Data rooms, hospitals and small factories need a supply that doesn't blink when the mains fails. We want a floor-standing modular three-phase online UPS cabinet, with plug-in power units that share the load. The battery, its isolators and its main fuses stand outside.

One technician must be able to change a power unit while the others carry the load. A unit must not fall when it is drawn out, nor draw an arc if it is pulled while working. The load must stay fed through a fault in the power units, and through planned work on all of them. The cabinet must also start from its battery with no mains.

Installers roll the cabinet through ordinary doors and level it in a row of 600 mm cabinets. Cables with M10 lugs come from the floor or the ceiling. The room is dry, indoors, and runs day and night. We build 1,000 cabinets a year. It is a middle-priced product: cost matters, but uptime comes first.

| Item | Target or limit |
|---|---|
| Output | 160 kVA, 400 V, three phases and neutral, 50 Hz |
| Output with one power unit out | 125 kVA or more |
| Mass of a power unit | 25 kg at most |
| Battery | 2 x 28 blocks of 12 V, with midpoint |
| Width over everything | 605 mm at most |
| Height over everything | 2,100 mm at most (doorway) |
| Depth over everything | 1,150 mm at most |
| Mass without battery | 450 kg at most |
| Tilt on its wheels | stable at 10° |
| Front panels | 19-inch, EIA-310: 482.6 mm wide, screws 465 mm apart, units of 44.45 mm |
| Door opening | 100° or more |
| Screen centre above floor | 1,400 to 1,800 mm |
| Room air | up to 40 °C at full load |
| Protection, all covers on | IP20 |
| Safety, emissions | IEC 62040-1, IEC 62040-2 |

## Design

**What the currents and masses ask**

At 160 kVA and 400 V each phase carries 160,000 / (1.73 x 400) = 231 A. The battery is worse. At 1.67 V a cell each half gives 168 x 1.67 = 281 V, so 160 kW with about 4 % of losses draws 160,000 / (562 x 0.96) = 297 A. For the structure I take the full 450 kg, of which about 340 kg is the loaded inner cage.

**Eight units in one column**

Four units of 40 kVA leave only 120 kVA when one is out. Five of 32 kVA leave 128 kVA, but at my estimate of 0.95 kg a kVA each weighs 30 kg. Eight of 20 kVA weigh about 19 kg and leave 140 kVA. Two columns would need twice 435 mm of width, so the units stack.

Each unit takes three rack units, 133.35 mm, so eight fill 1,067 mm. Below them come the maintenance breaker and then the static bypass, in a drawer like the others. The monitoring unit sits on top. The highest power unit rests about 1,760 mm up, an awkward lift even at 19 kg. A hand-winched lift, for 25 kg at 1,800 mm, must come with the cabinet to carry it; it isn't in the model yet.

**A painted frame round a galvanised cage**

The outer frame is a 3 mm steel base, four 2 mm posts and a 2 mm roof, welded and powder coated. The shelves could be welded straight into it, but then every spot weld and earth contact would have to come before the paint. Instead, galvanised uprights, shelves and backplanes form a separate cage, which goes in through the open side and is screwed down.

The base's side flanges carry the rear of the cage between the levelling feet. The moment there is about 175 N·m. A 40 mm flange with 80 mm of floor has a section modulus of about 1,340 mm³, so the stress is 130 MPa, against the 140 MPa that DC01 surely bears. That holds, but with too little to spare under a 340 kg cage, so the base is of S235: 235 / 130 = 1.8. Castors on two welded cross beams carry the cabinet while it rolls.

**Drawing out a live unit**

Telescopic slides would cost about 25 mm of width and a pair for each bay. A plain folded shelf guides the tray with 1.5 mm of play a side. The lid passes 4.8 mm under the next shelf, and its screw heads 1.7 mm, close to the shelf's stiff edges.

A stainless spring leaf on the tray's side catches the front upright after 320 mm, half the tray's length. A finger presses it in to free the unit.

Against arcing, two short pilot pins sit among the power blades. They engage by 4.8 mm and the blades by 19.8 mm, so the pins part 15 mm earlier. That stops the power stages at once and drops the relays. At a brisk 0.25 m/s the 15 mm lasts 60 ms, and I expect the relays to need about 30 ms.

**Nine bars instead of a harness**

Nine lines to nine bays would mean about 80 cables, each with its own run to the terminals. Nine tinned copper bars, 30 x 5 mm, run behind the sockets instead. An output phase bar carries 231 / 150 = 1.54 A/mm², a battery bar 1.98. Beside an 11 mm bolt hole the battery bar reaches 297 / 95 = 3.1 A/mm², over a few millimetres only. The bars stand 10 mm apart, behind clear polycarbonate guards. Field cables bolt to them at the rear, and the base and roof have like cable entries.

**Keeping the load fed**

Three thyristor switches join input to output when the power units fail. Each has a 350 A fuse and a contactor against backfeed. A hand-operated breaker bridges input to output for planned work.

Each power unit makes its own 24 V from its DC link, and a held button on its face charges that link from the battery. Two separate supplies feed the monitor and the screen, so no single small supply can drop the load while the power units carry it.

**Air from front to back**

Two 120 mm fans in each drawer pull air through the door and push it along extruded aluminium heat sinks and out at the rear. The door's 10 mm holes, staggered at 12 by 10.4 mm, leave 78.5 / 124.8 = 63 % open and stop a 12 mm finger. Foam dams steer most of the air into the fins.

I estimate the sinks at 80 °C on mains and 98 °C on battery, in air of 40 °C. The hottest bypass thyristor comes to about 114 °C at 231 A, of the 125 °C it bears. All of this needs a heat run.

**The door**

The perforated skin sits between two folded stiles on three hinges. A stay in a slot stops it at 110°. The 7-inch touch panel is centred 1,618 mm above the floor, in a moulded bezel with a strip of status lamps below.

**Making 1,000 a year**

Most sheet parts are punched and folded. They are large and run from 1,000 to 11,000 a year, where a die for each would hardly pay. So hole sizes repeat and holes stay clear of bends. Small outlines such as hinge brackets and the lock cam are laser cut. Tapped collars and clinch nuts replace many loose nuts where a spanner can't reach.

The spring leaf, at 9,000 a year and with several forms, earns a progressive die. The heat sinks, 19,000 a year, are sawn from an extrusion. Their gaps, 38 mm deep and 4.6 mm wide, need a die made for heat sinks. The bezel and lamp strip are injection moulded, with draft and cored bosses. Guards and foam are cut on steel-rule dies.

Fans, connectors, semiconductors, contactors, breakers, lock, feet and castors are bought.

**Order of assembly**

1. Weld the base, beams, posts, roof and hinge brackets; coat.
2. Fit feet and castors, then the welded cage from the side.
3. Fit sockets, insulators, bars, guards and cable rails.
4. Fit breakers, front covers and the monitoring unit.
5. Build and test each drawer, then slide it in: bypass first, power units from the bottom up.
6. Hang the door and clip its pins; fit side panels and rear cover. Test earthing, insulation and load.

**Check against the brief**

- Output 160 kVA: to be tested; the boards still need their firmware.
- One unit out: 140 kVA by rating; to be tested.
- Unit mass: about 19 kg estimated; to be weighed.
- Battery: bars for plus, minus and midpoint are there; charge and discharge to be tested.
- Width: 604.4 mm as drawn, but not yet shown for a built cabinet. The panels measure 600 mm, and pan-head screws would bring it to 606. So their screws have flanged button heads, 2.2 mm high: 600 + 2 x 2.2 = 604.4 mm. That leaves 0.6 mm for paint and the welded frame's tolerance, which is usually ±2 mm (ISO 13920-A). So the frame must be drawn narrower or held closer in its welding jig, and the width measured on the first cabinets.
- Height: met, 2,055 mm over the roof bolts.
- Depth: met, 1,034 mm from lock to rear screws.
- Cabinet mass: about 387 kg estimated without the common-mode filter; to be weighed with it.
- Tilt: about 11° estimated, also without the filter; to be tested with it in place.
- Front panels: met in width, height and screw places. A lowest cover that reached the base would be 211 mm high, short of five units. So it takes four units, 178 mm, above a screwed sill that fills the other 33. The opening behind them is only 442 mm, so the bays take this cabinet's own drawers and no others.
- Door: met, 110°.
- Screen: met, 1,618 mm.
- Room air of 40 °C: to be tested; the bypass thyristors have the least margin.
- IP20: met by the sizes; the widest vent is 11 mm.
- Safe withdrawal of a live unit or bypass drawer, changeover to bypass and start from the battery: to be tested.
- Safety: to be tested. Emissions: missed, as the power board has no room for a common-mode choke. A common-mode filter must go in at the field cables instead; its size, room and earth leakage have to be worked out, and the model that follows doesn't have it yet.
- Cost: not costed.

The bypass drawer may be drawn only while the power units or the maintenance breaker carry the load; otherwise the load drops. Without pilot pins it would also arc at up to 231 A, so its plug has the same two. The 24 V for its board runs through them: contactors and fans take (3 x 6 + 2 x 10) / 24 = 1.6 A, and the pins bear 3 A. When they part, the thyristors lose their trigger and the contactors drop. The common-mode filter, the frame's width and the boards' firmware hold up the release.

Some further weak spots stay open. A bay socket comes out only after the bars, which also feed the load, so changing one means a shutdown; the buyer has yet to be asked about that. The feet's lock nuts sit inside the posts, where a spanner has little room. The door's hinge edge passes the side panel by 1 mm, which the frame's tolerance can use up, so that gap must grow. Some pins on the power board join solid copper and need preheat for soldering.

design.py (build123d, millimetres) builds the pieces and their assembly, and ends with product, the parts list, where each made piece names the folder of its shop programs. Its other words: bodies: what moves as one, the first standing still; joins: how the copies of a body hold; joints: a tree, each at 0 in the pose drawn; after: joints that move first; holds_by: the pair that keeps a setting, or hand, or load; lifts_off: kept on by its weight, or free to be pulled out; stops: copies that meet at the end of a range; loops: pins that close a linkage; cables: drawn only; order: each copy with the way it comes from, and how far; show: about six seconds of the product at work; comes_out: pulls right out; along: threaded on before the wire is fixed; limbs: a latch, tab or flap that bends as part of its piece; yearly: how many are made in a year; spec: the ratings, loads, sizes and flows of such a product. Part 1 of 3:

FILE: design.py
"""Modular three-phase online UPS: eight 20 kVA plug-in modules in a 600 wide cabinet."""
from math import acos, cos, degrees, radians, sin, sqrt, tan

from build123d import *
from build123d.topology import SkipClean


# Cabinet
WIDTH, DEPTH, HEIGHT, FLOOR_GAP = 600, 976, 2000, 40
MIDDLE, TOP = FLOOR_GAP + HEIGHT / 2, FLOOR_GAP + HEIGHT
SKIN_T, FRAME_T, BASE_T, BAY_T, SHELF_T = 1.2, 2, 3, 1.5, 2
PANEL_R = 4  # inside radius of the long folds of panels and door
RIB_W, RIB_R, RIB_H = 10, 4, 3.3  # embossed ribs
COLLAR = {1.5: 1.3, 2: 1.5, 3: 1.5}  # height of a tapped collar, by thickness
CLINCH = {4: (5.4, 7.9, 2), 6: (8.7, 11, 4)}  # hole, body and height of a clinch nut, by thread
WELD_NUT_HOLE = {12: 14.8, 16: 18.8}  # takes the spigot of a weld nut to DIN 929, by thread
FRAME_X = WIDTH / 2 - SKIN_T
POST, POST_HOLE = 46, 34
BASE_H, ROOF_H = 40, 55
DECK = FLOOR_GAP + BASE_H
CORNERS = [(x, y) for x in (-270, 270) for y in (22, DEPTH - 22)]
CASTOR_X, CASTOR_Y, BEAM_W, BEAM_H = (-245, 245), (150, 740), 80, 28  # on its castors it tips at over 11 degrees
CASTORS = [(x, y) for x in CASTOR_X for y in CASTOR_Y]
PANEL_SCREW_Z, PANEL_LIP = (195, 1050, 1905), 14
ENTRY_Y, ENTRY_W, ENTRY_L, GROMMET_D = 865, 400, 120, 63  # cable entries in base and roof
ENTRY_SCREWS = [(x * (ENTRY_W / 2 + 10), y * (ENTRY_L / 2 + 10)) for x in (-1, 1) for y in (-1, 1)]
GROMMET_X = (-120, 0, 120)
REAR_W, REAR_RIB_X, REAR_RIB_L = 566, (-235, 235), 1880

# Rack face to EIA-310 (19 inch): panels 482.6 wide, holes 465 apart, units of 44.45
U, RACK_W, RACK_X = 44.45, 482.6, 232.5
BAY = 3 * U
BAY_HOLES, MONITOR_HOLES = (38.1, 95.25), (U / 2, 1.5 * U)
RACK_Y, FACE_T, FACE_GAP = POST, 2, 0.4
FIRST_BAY, MODULE_COUNT = 826, 8
POWER_Z = [FIRST_BAY + i * BAY for i in range(MODULE_COUNT)]
MONITOR_Z, SWITCH_Z, BYPASS_Z = FIRST_BAY + 8 * BAY, FIRST_BAY - 3 * BAY, FIRST_BAY - 4 * BAY
BAY_Z = POWER_Z + [BYPASS_Z]

# Cage
CAGE_X, CAGE_L, UPRIGHT_LEG, UPRIGHT_FLANGE, SHELF_LIP = 221, 655, 50, 54, 25
CAGE_MID = FIRST_BAY + 1.5 * BAY
CAGE_SCREW_Z = [CAGE_MID + z for z in (-800, 0, 800)]
CAGE_SCREW_X, CAGE_FOOT_X = FRAME_X - POST_HOLE, 170
BACK_Y = RACK_Y + CAGE_L
CAGE_FOOT_Y = (RACK_Y + UPRIGHT_LEG / 2 + 2, BACK_Y - UPRIGHT_LEG / 2 - 2)
BACK_W, BACK_H = 490, 130

# Busbars L1 L2 L3, B+ N B-, U V W; the battery, 2 x 28 blocks of 12 V, the isolators and the main fuses stand outside
BAR_W, BAR_T, BAR_PITCH, BAR_STAND = 30, 5, 40, 40
BAR_X = [BAR_PITCH * (i - 4) for i in range(9)]
BAR_Y = BACK_Y + BAY_T + BAR_STAND
TERMINAL_Z, TAP_Z = 520, 440
GUARD_W, GUARD_T, GUARD_STAND, GUARD_X, GUARD_ROW = 444, 2, 70, (-212, 212), 44
BAR_GUARD_Z = [POWER_Z[i] + BAY / 2 + GUARD_ROW for i in (0, 2, 5, 7)]  # heights of the guards' posts
TERMINAL_GUARD_Z = [BYPASS_Z + BAY / 2 - GUARD_ROW, TERMINAL_Z + GUARD_ROW, FIRST_BAY + BAY / 2 - GUARD_ROW]
TIE_OUT, TIE_W = 95, 50  # rails that the field cables are strapped to

# Switchgear
BREAKER_X, BREAKER_Z, BREAKER_FACE, BREAKER_THROW = 39, 692, (98, 134), 24
BREAKER_SCREWS = [(x, z) for x in (-35, 35) for z in (-30, 30)]
POLE_X, POLE_Z = (-35, 0, 35), 62
GEAR_Y, GEAR_Z, GEAR_H = RACK_Y + 68, 690, 220
MCB_X, MCB_Z, MCB_FACE = -61, 637, (90, 45)
SUPPLY_X, SUPPLY = (-190, -140), (35, 90, 58)  # two supplies for monitor and screen, behind the switch cover
BUSH_X, BUSH_Z, BUSH_D = (-90, -165), 735, 25  # grommets in the gear plate
RAIL_X, RAIL_L, RAIL_SCREW = -113, 196, (-70, 70)  # top-hat rail to IEC 60715, 35 x 7.5
START_AT, LAMP_AT = (93, 467), (39, 454)

# Power module, from the back of its face and the underside of its tray
TRAY_W, TRAY_L, TRAY_H, TRAY_LIP, LID_T = 435, 640, 125.5, 22, 1  # 1.5 of play a side, and 4.8 under the next shelf
NOSE_GAP = 1  # the nose tabs fold in clear of the back wall; a washer fills the gap at each plug screw
NOSE_R, NOSE_X, NOSE_Y = 4, 178, TRAY_L + NOSE_GAP  # the sides fold round the back wall: they lead the module in, and carry the plug
RIB_Y, RIB_L = (205, 570), 360  # ribs across the lid, pressed inward
LID_SCREWS = [(x, y) for x in (-205, 205) for y in (60, 580)]
HANDLE_X, HANDLE_Z, HANDLE_SPAN, HANDLE_OUT, HANDLE_D, HANDLE_R, HANDLE_TAP = 205, 64, 88, 28, 8, 12, 9
HANDLE_HOLES = [(x, HANDLE_Z + z * HANDLE_SPAN / 2) for x in (-HANDLE_X, HANDLE_X) for z in (-1, 1)]
READY_AT, STATUS_AT = (-180, 88), (-180, 58)
BUTTON_AT, BUTTON_D, BUTTON_L = (-180, 26), 22, 50  # starts the module from the battery
DUCT_X, FAN_Z, FAN, FAN_HOLE = (-92, 92), 63, 120, 52.5
FAN_SCREWS = [(x + s * FAN_HOLE, FAN_Z + s * FAN_HOLE) for x in DUCT_X for s in (-1, 1)]
SINK_Y, SINK_L, SINK_H, SINK_BASE, SINK_FOOT, SINK_TOE = 190, 200, 48, 8, 3, 14
FIN_T, FIN_H, FIN_PITCH, INNER_FINS, OUTER_FIN_X = 1.6, 38, 6.2, 16, (53.3, 59.5)  # the seats' taps run out between inner and outer fins
SINK_STUDS = [(-73.5, -70), (73.5, 70)]
SINK_W, DAM_Y, DAM_T, DAM_GAP, DAM_VENT = 133, 165, 10, 10, (50, 20)  # foam dams drive 3/5 of the air through the fins, the rest over the board
CONVERTER_AT, CONVERTER, EAR = (189, 88), (30, 99, 97), 8  # each module's own 24 V supply
SEAT_X, SEAT_Y = 50, 45  # tapped seats of the semiconductors
BOARD_W, BOARD_FRONT, BOARD_BACK, BOARD_Z, BOARD_T = 388, 244, 636, 60, 2
BOARD_SCREWS = [(x, y) for x in (-186, 0, 186) for y in (314, 470)]
IPM_PINS, IPM_PITCH, LEAD_D, LEAD_HOLE = 17, 15, 2, 2.3  # the row of pins of a power stage
CONTROL_BOARD, CONTROL_Y, CONTROL_SCREWS = (160, 108), 98, [(-73, -47), (73, -47), (0, 47)]  # the bypass board's too
FEED_AT, BUS_AT, SWITCH_AT, LED_AT, FAN_AT = (-72, 4), (68, 2), (-72, -32), (-45, -48), (58, -47)  # plugs of both
STAGE_AT, SENSE_AT, RELAY_AT, PILOT_AT = (32, 22), (16, -48), (33, -48), (62, 40)  # plugs of the control board
DIVIDER_AT, COIL_AT, LINK_AT, WAKE_AT = (183, 150), (183, 88), (186, -55), (17, -76)  # plugs of the power board
PLUG_Z, PLUG_H, PLUG_L, PLUG_SCREW_X, PIN_X, SOCKET_SCREW_X = 74, 24, 20, 186, 140, 200
BLADE_W, BLADE_T, BLADE_L = 16, 3, 25
PILOT_X, PILOT_Z, PILOT_D, PILOT_L = 100, (-4, 4), 1.6, 10  # two short pins, bridged in the socket, part first: the bridges stop and the relays drop
SOCKET_Z = [z + SHELF_T + PLUG_Z for z in BAY_Z]
PULL_OUT, LEAF_T, LEAF_R, LEAF_Z, LEAF_W, LEAF_ROOT, BARB_L, BARB_OUT = 320, 0.8, 4, 68, 70, 185, 28, 11  # a barb on each edge; the leaf bears 1000 N
BARB_HOOK = tan(radians(20))  # the barb is undercut, so that a pull draws it in
CATCH_Y, CATCH_PRESS, WITHDRAW = UPRIGHT_LEG + PULL_OUT, 2.6, TRAY_L + 100  # a finger turns the leaf in by so many degrees

# Static bypass: each phase runs from the plug through fuse, backfeed contactor, thyristors and current transformer back to the plug
THIRD_SINK = (DUCT_X[1], SINK_Y + SINK_L + 1)
FUSE_STAND, FUSE_SPAN, FUSE_TAG, LUG_OUT = 70, 80, 2, 20
LUG_Y, LUG_Z = TRAY_L - SKIN_T - PLUG_L - LUG_OUT, SKIN_T + FUSE_STAND  # the plug's bolted terminals
LUG_X = BAR_X[:3] + [0] + BAR_X[6:]
FUSE_FEET = [(x, LUG_Y - FUSE_SPAN) for x in BAR_X[:3]]
LINK_L, LINK_W, LINK_T, LINK_ANGLES = 90, 24, 5, (-3, 13, 30)  # like copper links fan out from the fuses to the contactors
CONTACTOR, CONTACT_Y, LINK_Z = (56, 56, 62), 17, LUG_Z + FUSE_TAG  # a contactor's terminals are level with the fuse's tag
CONTACTORS = [(x + LINK_L * sin(radians(a)), y - LINK_L * cos(radians(a)) - CONTACT_Y) for (x, y), a in zip(FUSE_FEET, LINK_ANGLES)]
SENSOR_AT, SENSOR, SENSOR_Z = (BAR_X[7], 540), (120, 24, 100), 80
TRIGGER_AT, SENSOR_PLUG, CONTACTOR_PLUG, MAINS_AT = [(x, -48) for x in (-31, -17, -3)], (13, -48), (34, -47), (50, 46)  # plugs of the bypass board

# Monitoring unit
MONITOR_L, MONITOR_BOARD, MONITOR_AT, MONITOR_STAND = 140, (230, 90), (90, 48), 8
MONITOR_SCREWS = [(x, y) for x in (-108, 108) for y in (-18, 38)]
MONITOR_PLUGS, MONITOR_PLUG_Y = {"supply": -95, "start": -30, "modules": 26, "panel": 48, "lamps": 72, "alarms": 90}, 37
PORTS = [(20, 34, 16), (85, 64, 18), (155, 64, 18)]  # x, width and height of each window
PORT_Z, ALARM_AT, SERIAL_AT = 17, (132, 68), (PORTS[0][0] - MONITOR_AT[0], -36)

# Door
DOOR_X, DOOR_BACK, MESH_X, MESH_Y, BAND = 294, -6, 238, -38, 52
STILE_FACE = [(DOOR_X - SKIN_T / 2, -30), (254, -33), (MESH_X + SKIN_T / 2, -25)]  # edge, ridge and groove
MESH_D, MESH_PITCH, MESH_STEP = 10, 12, 10.4
HINGE_X, HINGE_Y, HINGE_Z, HINGE_T, DOOR_SWING = 285, -18, (320, 1100, 1760), 4, 110
BRACKET_H, PLATE_T = 40, 2.5
STAY_AT, STAY_L, STAY_W, SLOT_Y = (150, 21), 230, 16, -20  # the door's stay lies on the base
PIN_D, PIN_L, PIN_HEAD, PIN_COLLAR = 6, 14, 10, 2
CLIP_Z, CLIP_D, CLIP_T = 6.5, 4, 0.7  # groove for an E-clip to DIN 6799, so that the door can't be lifted off
LOCK_X, LOCK_Z, LOCK_W, LOCK_L, LOCK_STUDS, CAM_T = -220, 1146, 24, 116, (24, 84), 4
SCREEN_Z, BEZEL, BEZEL_H, WINDOW, WALL = 1618, (200, 132), 10, (155, 90), 2
PANEL, PANEL_BACK, GASKET_T, GASKET_GAP = (165, 100), (140, 76), 3, 2  # 7 inch touch panel and its electronics
BEZEL_SCREWS = [(x, z) for x in (-92, 92) for z in (-56, 56)]
TRIM_W, TRIM_H, TRIM_T, TRIM_SCREW_X, LENS_T = 20, 11, 2, 70, 0.5
TRIM_Z = SCREEN_Z - (BEZEL[1] + TRIM_W) / 2
LENS = [(-50, 10), (-42, -1), (42, -1), (50, 10)]
LAMPS = [(x, 4) for x in (-33, -11, 11, 33)]
LAMP_BOARD, LAMP_PLUG, LAMP_STAND, COVER_T, COVER_RISE = (152, 22), (60, -5), 3, 1, 22

UP, DOWN, LEFT, RIGHT, FRONT, BACK = (0, 0, 1), (0, 0, -1), (-1, 0, 0), (1, 0, 0), (0, -1, 0), (0, 1, 0)
ON = (Align.CENTER, Align.CENTER, Align.MIN)
UNDER = (Align.CENTER, Align.CENTER, Align.MAX)
CUT = Mode.SUBTRACT


def at(point, way=UP):
    """A place whose z axis points along `way`."""
    return Plane(point, x_dir=BACK if way[0] else RIGHT, z_dir=way).location


def strip(plane, points, t, start, end, r=None):
    """Sheet bent along a centre line, at an inside radius of one thickness unless given."""
    with BuildPart() as p:
        with BuildSketch(plane.offset(start)):
            with BuildLine():
                FilletPolyline(*points, radius=(r or t) + t / 2)
            trace(line_width=t)
        extrude(amount=end - start)
    return p.part


def channel(w, h, t):
    """Centre line of a U, w wide outside, with its back on 0 and its legs reaching to h."""
    x, y = (w - t) / 2, t / 2 if h > 0 else -t / 2
    return [(-x, h), (-x, y), (x, y), (x, h)]


def hat(w, crown, h, t):
    """Centre line of a hat section that stands on 0."""
    half = [(w / 2, t / 2), (crown / 2, t / 2), (crown / 2, h - t / 2)]
    return [(-x, y) for x, y in half] + half[::-1]


def pan(w, l, h, t, r):
    """A sheet with its top on z = 0, four flanges down and open corners."""
    with BuildPart() as p:
        add(strip(Plane.XZ, channel(w, -h, t), t, r + t - l / 2, l / 2 - r - t, r))
        add(strip(Plane.YZ, channel(l, -h, t), t, r + t - w / 2, w / 2 - r - t, r))
    return p.part


def holes(points, way, d, depth):
    with Locations(*[at(p, way) for p in points]):
        Cylinder(d / 2, depth, align=ON, mode=CUT)


def windows(points, way, w, h, depth):
    with Locations(*[at(p, way) for p in points]):
        Box(w, h, depth, align=ON, mode=CUT)


def collars(points, way, d, t):
    """Drawn and tapped collars, from points on the sheet's plain side."""
    with Locations(*[at(p, way) for p in points]):
        Cylinder((d + t) / 2, t + COLLAR[t], align=ON)
    holes(points, way, d, t + COLLAR[t])


def ribs(points, way, length, t, angle=0):
    """Embossed ribs, from points on the side of the sheet where they rise."""
    for depth, mode in ((0, Mode.ADD), (t, CUT)):
        with BuildSketch(*[at(p, way) * Pos(0, 0, -depth) for p in points]) as foot:
            RectangleRounded(RIB_W + 2 * RIB_H, length + 2 * RIB_H, RIB_R + RIB_H, rotation=angle)
        extrude(foot.sketch, RIB_H, taper=45, mode=mode)


def block(x, y, z, mode=Mode.ADD):
    """A box between two values on each axis."""
    with Locations((x[0], y[0], z[0])):
        Box(x[1] - x[0], y[1] - y[0], z[1] - z[0], align=Align.MIN, mode=mode)


def pegs(points, way, d, length):
    with Locations(*[at(p, way) for p in points]):
        Cylinder(d / 2, length, align=ON)


def row(count, pitch):
    return [pitch * (i - (count - 1) / 2) for i in range(count)]


# Frame and panels

def make_deck(t, h):
    with BuildPart() as p:
        with Locations((0, DEPTH / 2)):
            add(pan(2 * (FRAME_X - FRAME_T), DEPTH, h, t, t))
        windows([(0, ENTRY_Y, -t)], UP, ENTRY_W, ENTRY_L, t)
        collars([(x, ENTRY_Y + y, 0) for x, y in ENTRY_SCREWS], DOWN, 4, t)
    return p.part


def make_base():
    with BuildPart() as p:
        add(make_deck(BASE_T, BASE_H))
        holes([(x, y, 0) for x, y in CORNERS], DOWN, WELD_NUT_HOLE[16], BASE_T)
        holes([(x, y, 0) for x, y in CASTORS], DOWN, 13, BASE_T)
        holes([(*STAY_AT, 0)], DOWN, PIN_D + 0.2, BASE_T)
        collars([(x, y, 0) for x in (-CAGE_FOOT_X, CAGE_FOOT_X) for y in CAGE_FOOT_Y], DOWN, 5, BASE_T)
    return p.part


def make_castor_beam():
    t, half = BASE_T, FRAME_X - FRAME_T - 2 * BASE_T - 1
    with BuildPart() as p:
        add(strip(Plane.YZ, channel(BEAM_W, -BEAM_H, t), t, -half, half))
        holes([(x, 0, 0) for x in CASTOR_X], DOWN, 13, t)
    return p.part


def make_roof():
    with BuildPart() as p:
        add(make_deck(FRAME_T, ROOF_H))
        holes([(x, y, 0) for x, y in CORNERS], DOWN, WELD_NUT_HOLE[12], FRAME_T)
    return p.part


def make_post():
    t = FRAME_T
    with BuildPart() as p:
        add(strip(Plane.XY, [(y, x) for x, y in channel(POST, POST, t)], t, DECK, TOP - ROOF_H))
        block((0, t), (2 * t - POST / 2, POST / 2 - 2 * t), (FLOOR_GAP, TOP))  # the web laps base and roof
        collars([(0, 0, z) for z in PANEL_SCREW_Z], RIGHT, 4, t)
        collars([(POST_HOLE, -POST / 2, z) for z in CAGE_SCREW_Z], BACK, 5, t)
        collars([(POST_HOLE, POST / 2, z) for z in CAGE_SCREW_Z], FRONT, 5, t)
    return p.part


def make_side_panel():
    t = SKIN_T
    with BuildPart() as p:
        add(strip(Plane.XY, [(y, x) for x, y in channel(DEPTH + 2 * t + 1.6, PANEL_LIP, t)], t, FLOOR_GAP, TOP, PANEL_R))
        holes([(0, s * (DEPTH - POST) / 2, z) for s in (-1, 1) for z in PANEL_SCREW_Z], RIGHT, 5.5, t)
    return p.part


def make_rear_cover():
    t = SKIN_T
    with BuildPart() as p:
        block((-REAR_W / 2, REAR_W / 2), (0, t), (FLOOR_GAP + 2, TOP - 2))
        for w, h, drop in ((7, 12, 2.5), (11, 11, 12)):  # keyholes: the cover hangs on its loosened screws
            windows([(x, 0, z - drop) for x in (-CAGE_SCREW_X, CAGE_SCREW_X) for z in CAGE_SCREW_Z], BACK, w, h, t)
        windows([(x, 0, z + BAY / 2) for x in row(24, 18) for z in BAY_Z], BACK, 11, 110, t)
        ribs([(x, t, MIDDLE) for x in REAR_RIB_X], BACK, REAR_RIB_L, t)
    return p.part


def make_cable_plate():
    with BuildPart() as p:
        Box(ENTRY_W + 40, ENTRY_L + 40, FRAME_T, align=ON)
        holes([(x, y, 0) for x, y in ENTRY_SCREWS], UP, 5, FRAME_T)
        holes([(x, 0, 0) for x in GROMMET_X], UP, GROMMET_D, FRAME_T)
    return p.part


# Cage

def make_upright():
    t, half = FRAME_T, CAGE_MID - DECK
    rack = [z + h for z in row(13, BAY) for h in row(2, BAY_HOLES[1] - BAY_HOLES[0])]
    rack += [s * (MONITOR_Z - CAGE_MID + h) for s in (-1, 1) for h in MONITOR_HOLES]
    with BuildPart() as p:
        add(strip(Plane.XY, [(t / 2, UPRIGHT_LEG), (t / 2, t / 2), (UPRIGHT_FLANGE, t / 2)], t, -half, half))
        holes([(RACK_X - CAGE_X, 0, z) for z in rack], BACK, CLINCH[6][0], t)
        holes([(CAGE_SCREW_X - CAGE_X, 0, z - CAGE_MID) for z in CAGE_SCREW_Z], BACK, 7, t)
    return p.part


def make_shelf():
    with BuildPart() as p:
        add(strip(Plane.XZ, channel(2 * CAGE_X, SHELF_LIP, SHELF_T), SHELF_T, 2 - CAGE_L, -2))
        holes([(0, y, 0) for y in (60, CAGE_L - 60)], UP, 8, SHELF_T)  # for the pins of the welding jig
    return p.part


def make_cage_foot():
    with BuildPart() as p:
        add(strip(Plane.XZ, channel(2 * CAGE_X, SHELF_LIP, BAY_T), BAY_T, -UPRIGHT_LEG / 2, UPRIGHT_LEG / 2))
        holes([(x, 0, 0) for x in (-CAGE_FOOT_X, CAGE_FOOT_X)], UP, 7, BAY_T)
    return p.part


def back_channel():
    with BuildPart() as p:
        add(strip(Plane.YZ, [(y, z) for z, y in channel(BACK_H, 14, BAY_T)], BAY_T, -BACK_W / 2, BACK_W / 2))
        collars([(x, BAY_T, z) for x in GUARD_X for z in (-GUARD_ROW, GUARD_ROW)], FRONT, 4, BAY_T)
    return p.part


def make_backplane():
    z = SHELF_T + PLUG_Z - BAY / 2
    with BuildPart() as p:
        add(back_channel())
        windows([(0, 0, z)], BACK, 364, PLUG_H + 2, BAY_T)
        windows([(x, 0, h) for x in row(28, 14) for h in (-44, -21, 43)], BACK, 10, 20, BAY_T)
        collars([(x, BAY_T, z) for x in (-SOCKET_SCREW_X, SOCKET_SCREW_X)], FRONT, 4, BAY_T)
    return p.part


def make_terminal_rail():
    with BuildPart() as p:
        add(back_channel())
        holes([(x, 0, 0) for x in BAR_X], BACK, 9, BAY_T)
    return p.part


def make_gear_plate():
    t = BAY_T
    with BuildPart() as p:
        add(strip(Plane.XY.shift_origin((0, t, 0)), channel(2 * CAGE_X, -50, t), t, GEAR_Z - GEAR_H / 2, GEAR_Z + GEAR_H / 2))
        windows([(BREAKER_X, 0, BREAKER_Z + z) for z in (-POLE_Z, POLE_Z)], BACK, 106, 36, t)
        collars([(BREAKER_X + x, 0, BREAKER_Z + z) for x, z in BREAKER_SCREWS], BACK, 4, t)
        collars([(RAIL_X + x, 0, MCB_Z) for x in RAIL_SCREW], BACK, 4, t)
        holes([(x, 0, BUSH_Z) for x in BUSH_X], BACK, BUSH_D, t)
    return p.part

def make_busbar():
    with BuildPart() as p:
        block((-BAR_W / 2, BAR_W / 2), (0, BAR_T), (min(SOCKET_Z) - 15, max(SOCKET_Z) + 15))
        holes([(0, 0, z) for z in SOCKET_Z], BACK, 7.5, BAR_T)
        holes([(0, 0, z) for z in (TAP_Z, TERMINAL_Z, BREAKER_Z - POLE_Z, BREAKER_Z + POLE_Z)], BACK, 11, BAR_T)
    return p.part

def guard(bottom, top, posts, bays):
    """A shroud over the bars, with a row of slots for the air of each bay."""
    with BuildPart() as p:
        with BuildSketch():
            with Locations((0, (bottom + top) / 2)):
                RectangleRounded(GUARD_W, top - bottom, 5)
            with Locations(*[(x, z) for x in GUARD_X for z in posts]):
                Circle(3, mode=CUT)
            with Locations(*[(x, z + BAY / 2 + 10) for x in row(10, BAR_PITCH) for z in bays]):
                Rectangle(8, 64, mode=CUT)
        extrude(amount=GUARD_T)
    return p.part


def make_bar_guard():
    return guard(TERMINAL_GUARD_Z[-1] + 12, BAR_GUARD_Z[-1] + 15, BAR_GUARD_Z, POWER_Z)


def make_terminal_guard():
    return guard(TERMINAL_GUARD_Z[0] - 15, TERMINAL_GUARD_Z[-1] + 25, TERMINAL_GUARD_Z, [BYPASS_Z])


def make_cable_rail():
    t = BASE_T
    with BuildPart() as p:
        add(strip(Plane.XY, hat(2 * CAGE_SCREW_X + 26, BACK_W + 2 * t + 1, TIE_OUT, t), t, -TIE_W / 2, TIE_W / 2))
        holes([(x, 0, 0) for x in (-CAGE_SCREW_X, CAGE_SCREW_X)], BACK, 7.5, t)
        windows([(x, TIE_OUT, 0) for x in row(22, BAR_PITCH / 2)], FRONT, 5, 20, t)  # a strap for each core
    return p.part


# Rack faces

def rack_face(bottom, top, screws):
    with BuildPart() as p:
        block((-RACK_W / 2, RACK_W / 2), (-FACE_T, 0), (bottom + FACE_GAP, top - FACE_GAP))
        holes([(x, 0, z) for x in (-RACK_X, RACK_X) for z in screws], FRONT, 7.5, FACE_T)
    return p.part


SWITCH_SCREW_Z = (SWITCH_Z + BAY_HOLES[0], FIRST_BAY - BAY_HOLES[0])
LOWER_SCREW_Z = (BYPASS_Z - BAY - MONITOR_HOLES[0], BYPASS_Z - BAY_HOLES[0])
SILL_TOP, SILL_SCREW_Z = BYPASS_Z - 4 * U, BYPASS_Z - BAY - MONITOR_HOLES[1]  # the sill fills what is left below four units


def make_switch_cover():
    with BuildPart() as p:
        add(rack_face(SWITCH_Z, FIRST_BAY, SWITCH_SCREW_Z))
        windows([(BREAKER_X, 0, BREAKER_Z)], FRONT, BREAKER_FACE[0] + 2, BREAKER_FACE[1] + 2, FACE_T)
        windows([(MCB_X, 0, MCB_Z)], FRONT, MCB_FACE[0] + 2, MCB_FACE[1] + 2, FACE_T)
        holes([(START_AT[0], 0, START_AT[1])], FRONT, 20.5, FACE_T)
        holes([(LAMP_AT[0], 0, LAMP_AT[1])], FRONT, 8.2, FACE_T)
    return p.part


def make_lower_cover():
    return rack_face(SILL_TOP, BYPASS_Z, LOWER_SCREW_Z)


def make_sill():
    return rack_face(DECK + 1, SILL_TOP, [SILL_SCREW_Z])


def make_monitor_tray():
    t = FACE_T
    with BuildPart() as p:
        add(strip(Plane.YZ, [(-t / 2, 4 * t), (-t / 2, t / 2), (MONITOR_L, t / 2)], t, t - TRAY_W / 2, TRAY_W / 2 - t))
        add(rack_face(2 * t - FACE_GAP, 2 * U - SHELF_T, [z - SHELF_T for z in MONITOR_HOLES]))
        for x, w, h in PORTS:
            windows([(x, 0, PORT_Z)], FRONT, w, h, t)
        windows([(ALARM_AT[0], 0, ALARM_AT[1])], FRONT, 54.4, 12.4, t)
        holes([(MONITOR_AT[0] + x, MONITOR_AT[1] + y, 0) for x, y in MONITOR_SCREWS], UP, 7.1, t)
    return p.part


def circuit_board(size, screws, d, pins=(), pin_d=0):
    with BuildPart() as p:
        with BuildSketch():
            RectangleRounded(*size, 2)
            with Locations(*screws):
                Circle(d / 2, mode=CUT)
        extrude(amount=BOARD_T)
        if pins:
            holes(pins, UP, pin_d, BOARD_T)
    return p.part


def make_monitor_board():
    return circuit_board(MONITOR_BOARD, MONITOR_SCREWS, 4.5, [(SERIAL_AT[0] + x, SERIAL_AT[1], 0) for x in row(2, 25)], 3.2)


# Power module

def make_module_face():
    with BuildPart() as p:
        add(rack_face(-SHELF_T, BAY - SHELF_T, [z - SHELF_T for z in BAY_HOLES]))
        windows([(c + x, 0, FAN_Z + z) for c in DUCT_X for x in row(9, 10.5) for z in (-28, 28)], FRONT, 8, 52, FACE_T)
        holes([(x, 0, z) for x, z in HANDLE_HOLES + FAN_SCREWS], FRONT, 6, FACE_T)
        holes([(READY_AT[0], 0, READY_AT[1])], FRONT, 20.2, FACE_T)
        holes([(STATUS_AT[0], 0, STATUS_AT[1])], FRONT, 8.2, FACE_T)
        holes([(BUTTON_AT[0], 0, BUTTON_AT[1])], FRONT, BUTTON_D + 0.3, FACE_T)
    return p.part


def ears(place, size):
    """The two studs of a unit that stands on the tray's floor."""
    return [(place[0], place[1] + s * (size[1] / 2 + EAR)) for s in (-1, 1)]


SINK_SEATS = [(a + x, b + y) for a, b in [(c, SINK_Y) for c in DUCT_X] + [THIRD_SINK] for x, y in SINK_STUDS]
CONVERTER_STUDS = ears(CONVERTER_AT, CONVERTER)
BYPASS_STUDS = [stud for c in CONTACTORS for stud in ears(c, CONTACTOR)] + ears(SENSOR_AT, SENSOR)


def make_tray():
    t, side = SKIN_T, TRAY_W / 2
    mid, lip = side - t / 2, side - TRAY_LIP
    half = [(lip, TRAY_H - t / 2), (mid, TRAY_H - t / 2), (mid, t / 2)]
    wall = side - t - NOSE_R - 1
    with BuildPart() as p:
        add(strip(Plane.XZ, [(-x, z) for x, z in half] + half[::-1], t, NOSE_R - NOSE_Y, -2 * t))
        add(strip(Plane.YZ, [(TRAY_L - 20, t / 2), (TRAY_L - t / 2, t / 2), (TRAY_L - t / 2, TRAY_H - 1)], t, -wall, wall))
        for s in (-1, 1):  # tabs for the handles, and for the plug
            add(strip(Plane.XY, [(s * mid, 20), (s * mid, t / 2), (s * lip, t / 2)], t, 10, TRAY_H - 7))
            add(strip(Plane.XY, [(s * mid, TRAY_L - 20), (s * mid, NOSE_Y + t / 2), (s * NOSE_X, NOSE_Y + t / 2)], t, 10, TRAY_H - 14, NOSE_R))
        holes([(x, 0, z) for x, z in HANDLE_HOLES], BACK, 6, t)
        holes([(x, y, TRAY_H) for x, y in LID_SCREWS], DOWN, CLINCH[4][0], t)
        holes([(x, y, 0) for x, y in BOARD_SCREWS] + [(x, CONTROL_Y + y, 0) for x, y in CONTROL_SCREWS], UP, 7.1, t)
        holes([(x, y, 0) for x, y in SINK_SEATS + CONVERTER_STUDS + BYPASS_STUDS], UP, 4, t)
        holes([(x, y, 0) for x, y in FUSE_FEET], UP, 6, t)
        windows([(0, TRAY_L, PLUG_Z)], FRONT, 354, PLUG_H, t)
        holes([(x, NOSE_Y + t, PLUG_Z) for x in (-PLUG_SCREW_X, PLUG_SCREW_X)], FRONT, 5.5, 2 * t + NOSE_GAP)
        windows([(x, TRAY_L, z) for x in row(25, 14) for z in (21, 44, 101)], FRONT, 10, 20, t)
        holes([(-side, LEAF_ROOT, LEAF_Z)], RIGHT, 4, t)
        holes([(-side, LEAF_ROOT + 80, LEAF_Z)], RIGHT, 14, t)  # a finger frees the stop here
        windows([(-side, CATCH_Y + BARB_L / 2, LEAF_Z + s * (LEAF_W / 2 + 2.5)) for s in (-1, 1)], RIGHT, BARB_L + 6, 7, t)
    return p.part


def make_lid():
    t, w = LID_T, TRAY_W + 2 * LID_T + 0.6
    back = TRAY_L + 0.5 + t / 2
    with BuildPart() as p:
        add(strip(Plane.XZ, channel(w, -12, t), t, 1.5 * t - back, -1))
        add(strip(Plane.YZ, [(back - 20, -t / 2), (back, -t / 2), (back, -12)], t, 2 * t - w / 2, w / 2 - 2 * t))
        holes([(x, y, 0) for x, y in LID_SCREWS], DOWN, 5.5, t)
        ribs([(0, y, -t) for y in RIB_Y], DOWN, RIB_L, t, 90)
    return p.part


def make_module_handle():
    with BuildPart() as p:
        with BuildLine() as path:
            x = HANDLE_SPAN / 2
            FilletPolyline((-x, 0), (-x, HANDLE_OUT), (x, HANDLE_OUT), (x, 0), radius=HANDLE_R)
        with BuildSketch(Plane(path.line @ 0, z_dir=path.line % 0)):
            Circle(HANDLE_D / 2)
        sweep()
        holes([(-x, 0, 0), (x, 0, 0)], BACK, 5, HANDLE_TAP)
        holes([(-x, 0, 0), (x, 0, 0)], BACK, 4.2, HANDLE_TAP + 2.5)
    return p.part


def make_stop_leaf():
    t, wide, end = LEAF_T, LEAF_W + 2 * (LEAF_R + LEAF_T), CATCH_Y + BARB_L
    reach = CAGE_X + FRAME_T - TRAY_W / 2 + SKIN_T  # to the upright's outer corner, where the barbs bear
    root, tip = (CATCH_Y + BARB_HOOK * (reach - x) for x in (LEAF_R, BARB_OUT))
    with BuildPart() as p:
        add(strip(Plane.XZ, [(x + t, z) for z, x in channel(wide, -BARB_OUT - t, t)], t, -end, 10 - LEAF_ROOT, LEAF_R))
        for z in (LEAF_W / 2, -wide / 2):
            with BuildSketch(Plane.XY.offset(z)):  # each flange is cut back to a barb, with its hook and its lead-in
                Polygon((-BARB_OUT, 0), (t, 0), (t, root), (-LEAF_R, root), (-BARB_OUT, tip), align=None)
                Polygon((-BARB_OUT, CATCH_Y + 4), (-LEAF_R - 0.3, end), (-BARB_OUT, end), align=None)
            extrude(amount=LEAF_R + t, dir=UP, mode=CUT)
        holes([(0, LEAF_ROOT, 0)], RIGHT, 4.3, t)
    return p.part


def make_heat_sink():
    with BuildPart() as p:
        with BuildSketch(Plane.XZ):
            with Locations((0, SINK_H - SINK_BASE / 2)):
                Rectangle(SINK_W, SINK_BASE)
            with Locations(*[(x, SINK_H - SINK_BASE - FIN_H / 2) for x in row(INNER_FINS, FIN_PITCH) + [s * x for s in (-1, 1) for x in OUTER_FIN_X]]):
                Rectangle(FIN_T, FIN_H)
            with Locations(*[(x, SINK_H / 2) for x in row(2, SINK_W - FIN_T)]):
                Rectangle(FIN_T, SINK_H)
            with Locations(*[(x, SINK_FOOT / 2) for x in row(2, SINK_W + SINK_TOE)]):
                Rectangle(SINK_TOE, SINK_FOOT)
        extrude(amount=SINK_L / 2, both=True)
        holes([(x, y, 0) for x, y in SINK_STUDS], UP, 5, SINK_FOOT)
        holes([(x, y, SINK_H) for x in (-SEAT_X, SEAT_X) for y in (-SEAT_Y, SEAT_Y)], DOWN, 5, SINK_BASE)
    return p.part


def make_air_dam():
    with BuildPart() as p:
        block((DAM_GAP / 2, TRAY_W / 2 - SKIN_T), (-DAM_T / 2, DAM_T / 2), (0, TRAY_H - 2 * SKIN_T))
        for w, h in ((SINK_W, SINK_H), (SINK_W + 29, 10)):
            windows([(DUCT_X[1], 0, 0)], UP, w, DAM_T, h)
        windows([(CONVERTER_AT[0], 0, 0)], UP, 10, DAM_T, 10)  # passes the supply's stud on its way in
        windows([(DUCT_X[1], 0, TRAY_H - 2 * SKIN_T)], DOWN, DAM_VENT[0], DAM_T, DAM_VENT[1])
    return p.part


def make_bypass_link():
    with BuildPart() as p:
        with BuildSketch():
            with Locations((LINK_L / 2, 0)):
                SlotCenterToCenter(LINK_L, LINK_W)
        extrude(amount=LINK_T)
        holes([(0, 0, 0), (LINK_L, 0, 0)], UP, 9, LINK_T)
    return p.part


BOARD_MID = (BOARD_FRONT + BOARD_BACK) / 2
STAGE_Y, PLUG_Y = SINK_Y + SEAT_Y + IPM_PINS - BOARD_MID, TRAY_L - SKIN_T - PLUG_L / 2 - BOARD_MID
IPM_SCREWS = [(c + x, SINK_Y + SEAT_Y) for c in DUCT_X for x in (-SEAT_X, SEAT_X)]


def make_power_board():
    pins = [(c + x, STAGE_Y, 0) for c in DUCT_X for x in row(6, IPM_PITCH)] + [(x, PLUG_Y, 0) for x in BAR_X]
    return circuit_board((BOARD_W, BOARD_BACK - BOARD_FRONT), [(x, y - BOARD_MID) for x, y in BOARD_SCREWS], 4.5, pins, LEAD_HOLE)


def make_control_board():
    return circuit_board(CONTROL_BOARD, CONTROL_SCREWS, 4.5)


def make_bypass_board():
    return make_control_board()


# Door

def mesh_columns():
    """Each column of the perforation: its x, and each place up it with whether that is punched."""
    plain = [(0, SCREEN_Z - TRIM_W / 2, BEZEL[0] / 2 + 1, (BEZEL[1] + TRIM_W) / 2 + 1), (LOCK_X, LOCK_Z - 46, LOCK_W / 2 + 3, LOCK_L / 2 + 3)]
    zs = row(int((HEIGHT - 2 * BAND) / MESH_PITCH), MESH_PITCH)
    for i, x in enumerate(row(int((2 * MESH_X - 16) / MESH_STEP), MESH_STEP)):
        column = [MIDDLE + z + MESH_PITCH * (i % 2 - 0.5) / 2 for z in zs]
        yield x, [(z, not any(abs(x - a) < w + 2 and abs(z - b) < h + 2 for a, b, w, h in plain)) for z in column]


def door_pan():
    """The door's middle sheet before it is perforated; its front lies on y = 0."""
    t = SKIN_T
    with BuildPart() as p:
        with Locations(at((0, 0, MIDDLE), FRONT)):
            add(pan(2 * MESH_X, HEIGHT, DOOR_BACK - MESH_Y, t, PANEL_R))
        windows([(0, 0, SCREEN_Z)], BACK, PANEL_BACK[0] + 2, PANEL_BACK[1] + 2, t)
        holes([(x, 0, SCREEN_Z + z) for x, z in BEZEL_SCREWS] + [(x, 0, TRIM_Z) for x in (-TRIM_SCREW_X, TRIM_SCREW_X)], BACK, 3.6, t)
        holes([(x, 0, TRIM_Z + z) for x, z in LAMPS], BACK, 5.5, t)
        holes([(LOCK_X, 0, LOCK_Z - z) for z in LOCK_STUDS], BACK, 5.5, t)
        holes([(LOCK_X, 0, LOCK_Z)], BACK, 16.4, t)
    return p.part


def make_door_skin():
    """The perforated field is laid as short strips of one column, which keeps each face small."""
    strips, blanks = [], []
    for x, column in mesh_columns():
        runs = [[]]
        for z, punched in column:
            if not punched or len(runs[-1]) == 12:
                runs.append([])
            if punched:
                runs[-1].append(z)
        for run in filter(None, runs):
            place = Plane.XZ.shift_origin((x, 0, (run[0] + run[-1]) / 2))
            rim = Wire.make_rect(MESH_STEP, len(run) * MESH_PITCH, place)
            blanks.append(Solid.extrude(Face(rim), (0, SKIN_T, 0)))
            strips.append(Solid.extrude(Face(rim, [Wire.make_circle(MESH_D / 2, Plane.XZ.shift_origin((x, 0, z))) for z in run]), (0, SKIN_T, 0)))
    margin = door_pan().cut(blanks[0].fuse(*blanks[1:], glue=True))
    with SkipClean():
        return margin.fuse(*strips, glue=True)


STILE = [(STILE_FACE[0][0], DOOR_BACK), *[(x, y + SKIN_T / 2) for x, y in STILE_FACE], (STILE_FACE[-1][0], DOOR_BACK)]


def make_lock_stile():
    return strip(Plane.XY, STILE, SKIN_T, -HEIGHT / 2, HEIGHT / 2, PANEL_R)


def make_hinge_stile():
    end = HINGE_Y - (DOOR_X - HINGE_X) * tan(radians(DOOR_SWING - 80))  # the slots pass the brackets with 10 degrees to spare
    with BuildPart() as p:
        add(make_lock_stile())
        for z in HINGE_Z:
            block((DOOR_X - 2, DOOR_X), (end, DOOR_BACK), (z - MIDDLE - BRACKET_H - 2, z - MIDDLE + 1), CUT)
    return p.part


def make_stile_plate():  # closes a stile's end, or carries it on a hinge pin
    with BuildPart() as p:
        with BuildSketch():
            with BuildLine():
                FilletPolyline(*STILE, radius=PANEL_R + SKIN_T / 2)
                Line(STILE[0], STILE[-1])
            make_face()
        extrude(amount=PLATE_T, dir=UP)
        add(make_lock_stile(), mode=CUT)
        holes([(HINGE_X, HINGE_Y, 0)], UP, PIN_D + 0.6, PLATE_T)
    return p.part


def make_hinge_bracket():
    t, w, eye = HINGE_T, 26, 6.5
    with BuildPart() as p:
        add(strip(Plane.YZ, [(-t / 2, -BRACKET_H), (-t / 2, -t / 2), (HINGE_Y - eye, -t / 2)], t, -w, eye))
        with BuildSketch():
            with Locations((0, HINGE_Y)):
                Circle(eye)
            Polygon((-w, 0), (-w, HINGE_Y - eye), (0, HINGE_Y - eye), (0, 0), align=None)
        extrude(amount=BRACKET_H, dir=DOWN, mode=Mode.INTERSECT)
        holes([(0, HINGE_Y, 0)], DOWN, PIN_D + 0.2, t)
    return p.part


def make_hinge_pin():
    with BuildPart() as p:
        pegs([(0, 0, -HINGE_T)], UP, PIN_D, HINGE_T + PIN_L)
        chamfer(p.edges().sort_by(Axis.Z)[-1], 1)
        pegs([(0, 0, 0)], UP, PIN_HEAD, PIN_COLLAR)
        holes([(0, 0, CLIP_Z)], UP, PIN_D, CLIP_T + 0.1)
        pegs([(0, 0, CLIP_Z)], UP, CLIP_D, CLIP_T + 0.1)
    return p.part


def stay_at(swing):
    """Where the stay's pin stands along the door's slot, and the stay's angle, with the door swung open."""
    hinge = Vector(HINGE_X, HINGE_Y)
    pivot = hinge + (Vector(STAY_AT) - hinge).rotate(Axis.Z, -swing)
    run = sqrt(STAY_L ** 2 - (pivot.Y - SLOT_Y) ** 2)
    return pivot.X - run, 180 + degrees(acos(run / STAY_L)) + swing


(SHUT_X, SHUT_ANGLE), (OPEN_X, OPEN_ANGLE) = stay_at(0), stay_at(DOOR_SWING)


def make_stay():
    with BuildPart() as p:
        with BuildSketch():
            with Locations((STAY_L / 2, 0)):
                SlotCenterToCenter(STAY_L, STAY_W)
        extrude(amount=HINGE_T)
        holes([(0, 0, 0)], UP, PIN_D + 0.4, HINGE_T)
        holes([(STAY_L, 0, 0)], UP, PIN_D + 0.2, HINGE_T)
    return p.part

def make_stay_rail():  # the end of its slot stops the door
    t, back = FRAME_T, MESH_Y + SKIN_T
    with BuildPart() as p:
        add(strip(Plane.YZ, [(back + t / 2, -25), (back + t / 2, -t / 2), (DOOR_BACK - 2, -t / 2)], t, round(SHUT_X) - 20, round(OPEN_X) + 20))
        block((round(SHUT_X) - 8, OPEN_X + PIN_D / 2), (SLOT_Y - PIN_D / 2 - 0.3, SLOT_Y + PIN_D / 2 + 0.3), (-t, 0), CUT)
    return p.part


def make_lock_cam():
    t = CAM_T
    with BuildPart() as p:
        add(strip(Plane.YZ, [(t / 2, -10), (t / 2, 14), (t / 2 + 14 * tan(radians(15)), 28)], t, -44, 11))  # the lip leads it in
        windows([(0, 0, 0)], BACK, 8.2, 8.2, t)
    return p.part

def make_bezel():
    inside = BEZEL_H - WALL
    with BuildPart() as p:
        with BuildSketch():
            RectangleRounded(*BEZEL, 3)
        extrude(amount=BEZEL_H, taper=3)
        fillet(p.edges().group_by(Axis.Z)[-1], 1)
        with BuildSketch():
            RectangleRounded(BEZEL[0] - 2 * WALL, BEZEL[1] - 2 * WALL, 1.5)
        extrude(amount=inside, taper=3, mode=CUT)
        with BuildSketch(Plane.XY.offset(inside)):  # a rib round the touch panel
            RectangleRounded(PANEL[0] + 4.6, PANEL[1] + 4.6, 2)
            RectangleRounded(PANEL[0] + 1.6, PANEL[1] + 1.6, 0.8, mode=CUT)
        extrude(amount=-2.5)
        fillet(p.edges().filter_by_position(Axis.Z, inside - 0.1, inside + 0.1), 0.6)
        with Locations(*BEZEL_SCREWS):
            Cone(2.9, 3.1, inside, align=ON)
            Cone(1.2, 1.1, inside, align=ON, mode=CUT)
        with BuildSketch(Plane.XY.offset(inside)):
            Rectangle(*WINDOW)
        extrude(amount=WALL, taper=-15, mode=CUT)
    return p.part


def make_trim():
    x, y, inside = BEZEL[0] / 2, TRIM_W / 2, TRIM_H - TRIM_T
    with BuildPart() as p:
        with BuildSketch() as outline:
            Polygon((-x, y), (-x, 5 - y), (4 - x, -y), (x - 4, -y), (x, 5 - y), (x, y), align=None)
        extrude(amount=TRIM_H, taper=3)
        fillet(p.edges().group_by(Axis.Z)[-1].sort_by(Axis.Y)[:-1], 1)
        with BuildSketch():
            offset(outline.sketch, -WALL, kind=Kind.INTERSECTION)
        extrude(amount=inside, taper=3, mode=CUT)
        fillet(p.edges().filter_by_position(Axis.Z, inside - 0.1, inside + 0.1), 0.6)
        with BuildSketch(Plane.XY.offset(TRIM_H)):
            Polygon(*LENS, align=None)
        extrude(amount=-LENS_T, mode=CUT)
        holes([(a, b, TRIM_H) for a, b in LAMPS], DOWN, 4, TRIM_T)
        with Locations((-TRIM_SCREW_X, 0), (TRIM_SCREW_X, 0)):
            Cone(2.9, 3.1, inside, align=ON)
            Cone(1.2, 1.1, inside, align=ON, mode=CUT)
    return p.part


def make_lamp_window():
    with BuildPart() as p:
        with BuildSketch():
            Polygon(*LENS, align=None)
            offset(amount=-0.3, kind=Kind.INTERSECTION)
        extrude(amount=LENS_T)
    return p.part


def make_screen_gasket():
    with BuildPart() as p:
        with BuildSketch():
            RectangleRounded(*PANEL, 2)
            RectangleRounded(PANEL_BACK[0] + 4, PANEL_BACK[1] + 4, 2, mode=CUT)
        extrude(amount=GASKET_T)
    return p.part


def make_screen_cover():
    with BuildPart() as p:
        add(strip(Plane.XY, hat(BEZEL[0], 164, COVER_RISE, COVER_T), COVER_T, -BEZEL[1] / 2 - TRIM_W, BEZEL[1] / 2))
        holes([(x, 0, z) for x, z in BEZEL_SCREWS], BACK, 3.6, COVER_T)
    return p.part


def make_lamp_board():
    return circuit_board(LAMP_BOARD, [(-TRIM_SCREW_X, 0), (TRIM_SCREW_X, 0)], 3.2)


# Standard parts

def screw(d, length):
    head, high = {2.9: (5.5, 2.4), 4: (8, 3.1), 5: (9.5, 3.7), 5.5: (10.5, 4), 6: (12, 4.6)}[d]
    with BuildPart() as p:
        Cylinder(head / 2, high, align=ON)
        chamfer(p.edges().sort_by(Axis.Z)[-1], high / 2)
        Cylinder(d / 2, length, align=UNDER)
        with Locations((0, 0, high)), PolarLocations(0, 2, angular_range=180):
            Box(0.8 * d, 0.2 * d, high / 2, align=UNDER, mode=CUT)
    return p.part


def hexagon(flats, height, bore=0, shank=None):
    """A nut, or with a shank (d, length) a bolt or a spacer."""
    with BuildPart() as p:
        with BuildSketch():
            RegularPolygon(flats / 2, 6, major_radius=False)
        extrude(amount=height)
        if bore:
            holes([(0, 0, height)], DOWN, bore, 10 if shank else height)
        if shank:
            pegs([(0, 0, 0)], DOWN, *shank)
    return p.part


def ring(outside, bore, height):
    with BuildPart() as p:
        Cylinder(outside / 2, height, align=ON)
        if bore:
            holes([(0, 0, 0)], UP, bore, height)
    return p.part


def turned(*profile):
    """A round part from its (radius, z) corners."""
    with BuildPart() as p:
        with BuildSketch(Plane.XZ):
            Polygon((0, profile[0][1]), *profile, (0, profile[-1][1]), align=None)
        revolve(axis=Axis.Z)
    return p.part


def washer_bolt(d, length):
    """A hexagon bolt with a captive conical washer; its length counts from the washer's underside."""
    flats, head, rim, t = {6: (10, 4, 14, 1.5), 8: (13, 5.3, 18, 2), 10: (16, 6.4, 23, 2.5)}[d]
    with BuildPart() as p:
        add(turned((d / 2, -length), (d / 2, 0), (rim / 2, 0), (rim / 2, t / 2), (flats / 2, t)))
        with Locations((0, 0, t / 2)):
            add(hexagon(flats, head + t / 2))
    return p.part


def clinch_nut(d):
    shank, body, high = CLINCH[d]
    with BuildPart() as p:
        add(turned((shank / 2, -0.9), (shank / 2, 0), (body / 2, 0), (body / 2, high)))
        holes([(0, 0, high)], DOWN, d, high + 0.9)
    return p.part


def grommet(d, t, bore=0):
    with BuildPart() as p:
        add(turned((d / 2, -6), (d / 2 + 0.8, 0), (d / 2, 0), (d / 2, t), (d / 2 + 4, t), (d / 2 + 3, t + 3)))
        if bore:
            holes([(0, 0, -6)], UP, bore, t + 9)
    return p.part


def make_e_clip():
    with BuildPart() as p:
        add(ring(9, CLIP_D, CLIP_T))
        block((0, 5), (-1.7, 1.7), (0, CLIP_T), CUT)
    return p.part


def make_cable_clip():
    with BuildPart() as p:
        Box(19, 19, 2, align=ON)
        Box(19, 8, 12, align=ON)
        windows([(0, 0, 2)], UP, 16, 8, 8.5)
    return p.part


def make_roof_bolt():
    with BuildPart() as p:
        add(turned((6, -25), (6, 0), (9, 0), (9, 11), (8, 12)))
        with Locations((0, 0, 6)):
            add(hexagon(10, 6), mode=CUT)
    return p.part


def make_panel_screw():  # its flanged button head is only 2.2 high, to keep within the width
    with BuildPart() as p:
        add(turned((2, -8), (2, 0), (4.7, 0), (4.7, 0.7), (3.7, 1), (2.5, 2.2)))
        with Locations((0, 0, 0.9)):
            add(hexagon(2.5, 1.3), mode=CUT)
    return p.part


def make_foot():
    with BuildPart() as p:
        add(turned((21, 0), (22.5, 1.5), (22.5, 11), (21, 13), (11, 17), (8, 20), (8, DECK + 15)))
        with Locations((0, 0, 17)):
            add(hexagon(17, 9))
    return p.part


def make_castor():
    with BuildPart() as p:
        add(turned((24, -12), (24, 0), (6, 0), (6, 20)))
        block((-17, 17), (-12, 30), (-54, -12))
        block((-14, 14), (-12, 30), (-54, -16), CUT)
        pegs([(-12.5, 18, -47)], RIGHT, 50, 25)
        pegs([(-17, 18, -47)], RIGHT, 8, 34)
    return p.part


def make_insulator():
    with BuildPart() as p:
        add(turned((4, -12), (4, 0), (16, 0), (16, 8), (12, 12), (12, BAR_STAND - 12), (16, BAR_STAND - 8), (16, BAR_STAND)))
        holes([(0, 0, BAR_STAND)], DOWN, 10, 18)
    return p.part


def make_fan():
    with BuildPart() as p:
        with BuildSketch():
            RectangleRounded(FAN, FAN, 5)
            Circle(58, mode=CUT)
            with GridLocations(2 * FAN_HOLE, 2 * FAN_HOLE, 2, 2):
                Circle(2.15, mode=CUT)
        extrude(amount=38)
        pegs([(0, 0, 4)], UP, 48, 34)
        with Locations((0, 0, 36.5)), PolarLocations(0, 2, angular_range=180):
            Box(118, 5, 3)
        with Locations((0, 0, 18)), PolarLocations(38, 5):
            Box(34, 32, 1.5, rotation=(40, 0, 0))
    return p.part


def plug_body():
    with BuildPart() as p:
        block((-BOARD_W / 2, BOARD_W / 2), (-PLUG_L, 0), (-PLUG_H / 2, PLUG_H / 2))
        with Locations(*[at((x, 0, 0), BACK) for x in BAR_X]):
            Box(BLADE_W, BLADE_T, BLADE_L, align=ON)
        with Locations(*[at((x, 0, 0), BACK) for x in (-PIN_X, PIN_X)]):  # guide pins, which earth the module first
            add(turned((3, 0), (3, BLADE_L + 2), (1, BLADE_L + 8)))
        holes([(x, 0, 0) for x in (-PLUG_SCREW_X, PLUG_SCREW_X)], FRONT, 4, 10)
    return p.part


def make_plug():
    with BuildPart() as p:
        add(plug_body())
        pegs([(x, -PLUG_L / 2, -PLUG_H / 2) for x in BAR_X], DOWN, LEAD_D, BOARD_T + 1.5)
        pegs([(PILOT_X, 0, z) for z in PILOT_Z], BACK, PILOT_D, PILOT_L)
    return p.part


def make_bypass_plug():  # tapped copper terminals, 24 x 8
    top = LUG_Z - PLUG_Z
    with BuildPart() as p:
        add(plug_body())
        pegs([(PILOT_X, 0, z) for z in PILOT_Z], BACK, PILOT_D, PILOT_L)
        for x in LUG_X:
            block((x - 12, x + 12), (-PLUG_L - LUG_OUT - 12, -PLUG_L), (top - 8, top))
        holes([(x, -PLUG_L - LUG_OUT, top) for x in LUG_X], DOWN, 8, 8)
    return p.part


def make_bypass_fuse():  # size 000 with bolted tags to DIN 43653
    with BuildPart() as p:
        Box(20, FUSE_SPAN + 20, FUSE_TAG, align=ON)
        Box(21, 54, 38, align=ON)
        holes([(0, y, 0) for y in row(2, FUSE_SPAN)], UP, 9, FUSE_TAG)
    return p.part


def make_fuse_post():
    with BuildPart() as p:
        add(turned((15, 0), (15, 10), (11, 14), (11, FUSE_STAND - 14), (15, FUSE_STAND - 10), (15, FUSE_STAND)))
        holes([(0, 0, 0)], UP, 6, 14)
        holes([(0, 0, FUSE_STAND)], DOWN, 8, 16)
    return p.part


def make_tap_fuse():
    with BuildPart() as p:
        block((-12, 12), (-12, 18), (0, FUSE_TAG))
        block((-9, 9), (18, 72), (0, 24))
        holes([(0, 0, 0)], UP, 10.5, FUSE_TAG)
    return p.part


def feet(size):
    """The strip under a unit, with an ear at each end."""
    with BuildPart() as p:
        Box(14, size[1] + 2 * EAR + 12, 3, align=ON)
        holes([(x, y, 0) for x, y in ears((0, 0), size)], UP, 5, 3)
    return p.part


def make_converter():
    with BuildPart() as p:
        add(feet(CONVERTER))
        Box(*CONVERTER, align=ON)
    return p.part


def make_contactor():
    terminals = [(0, y, LINK_Z - SKIN_T) for y in (-CONTACT_Y, CONTACT_Y)]
    with BuildPart() as p:
        add(feet(CONTACTOR))
        pegs([(0, 0, 0)], UP, CONTACTOR[0], CONTACTOR[2])
        pegs(terminals, DOWN, 18, 20)
        holes(terminals, DOWN, 8, 16)
    return p.part


def make_current_transformer():
    with BuildPart() as p:
        add(feet(SENSOR))
        Box(*SENSOR, align=ON)
        holes([(x, -SENSOR[1] / 2, SENSOR_Z) for x in row(3, BAR_PITCH)], BACK, 24, SENSOR[1])
    return p.part
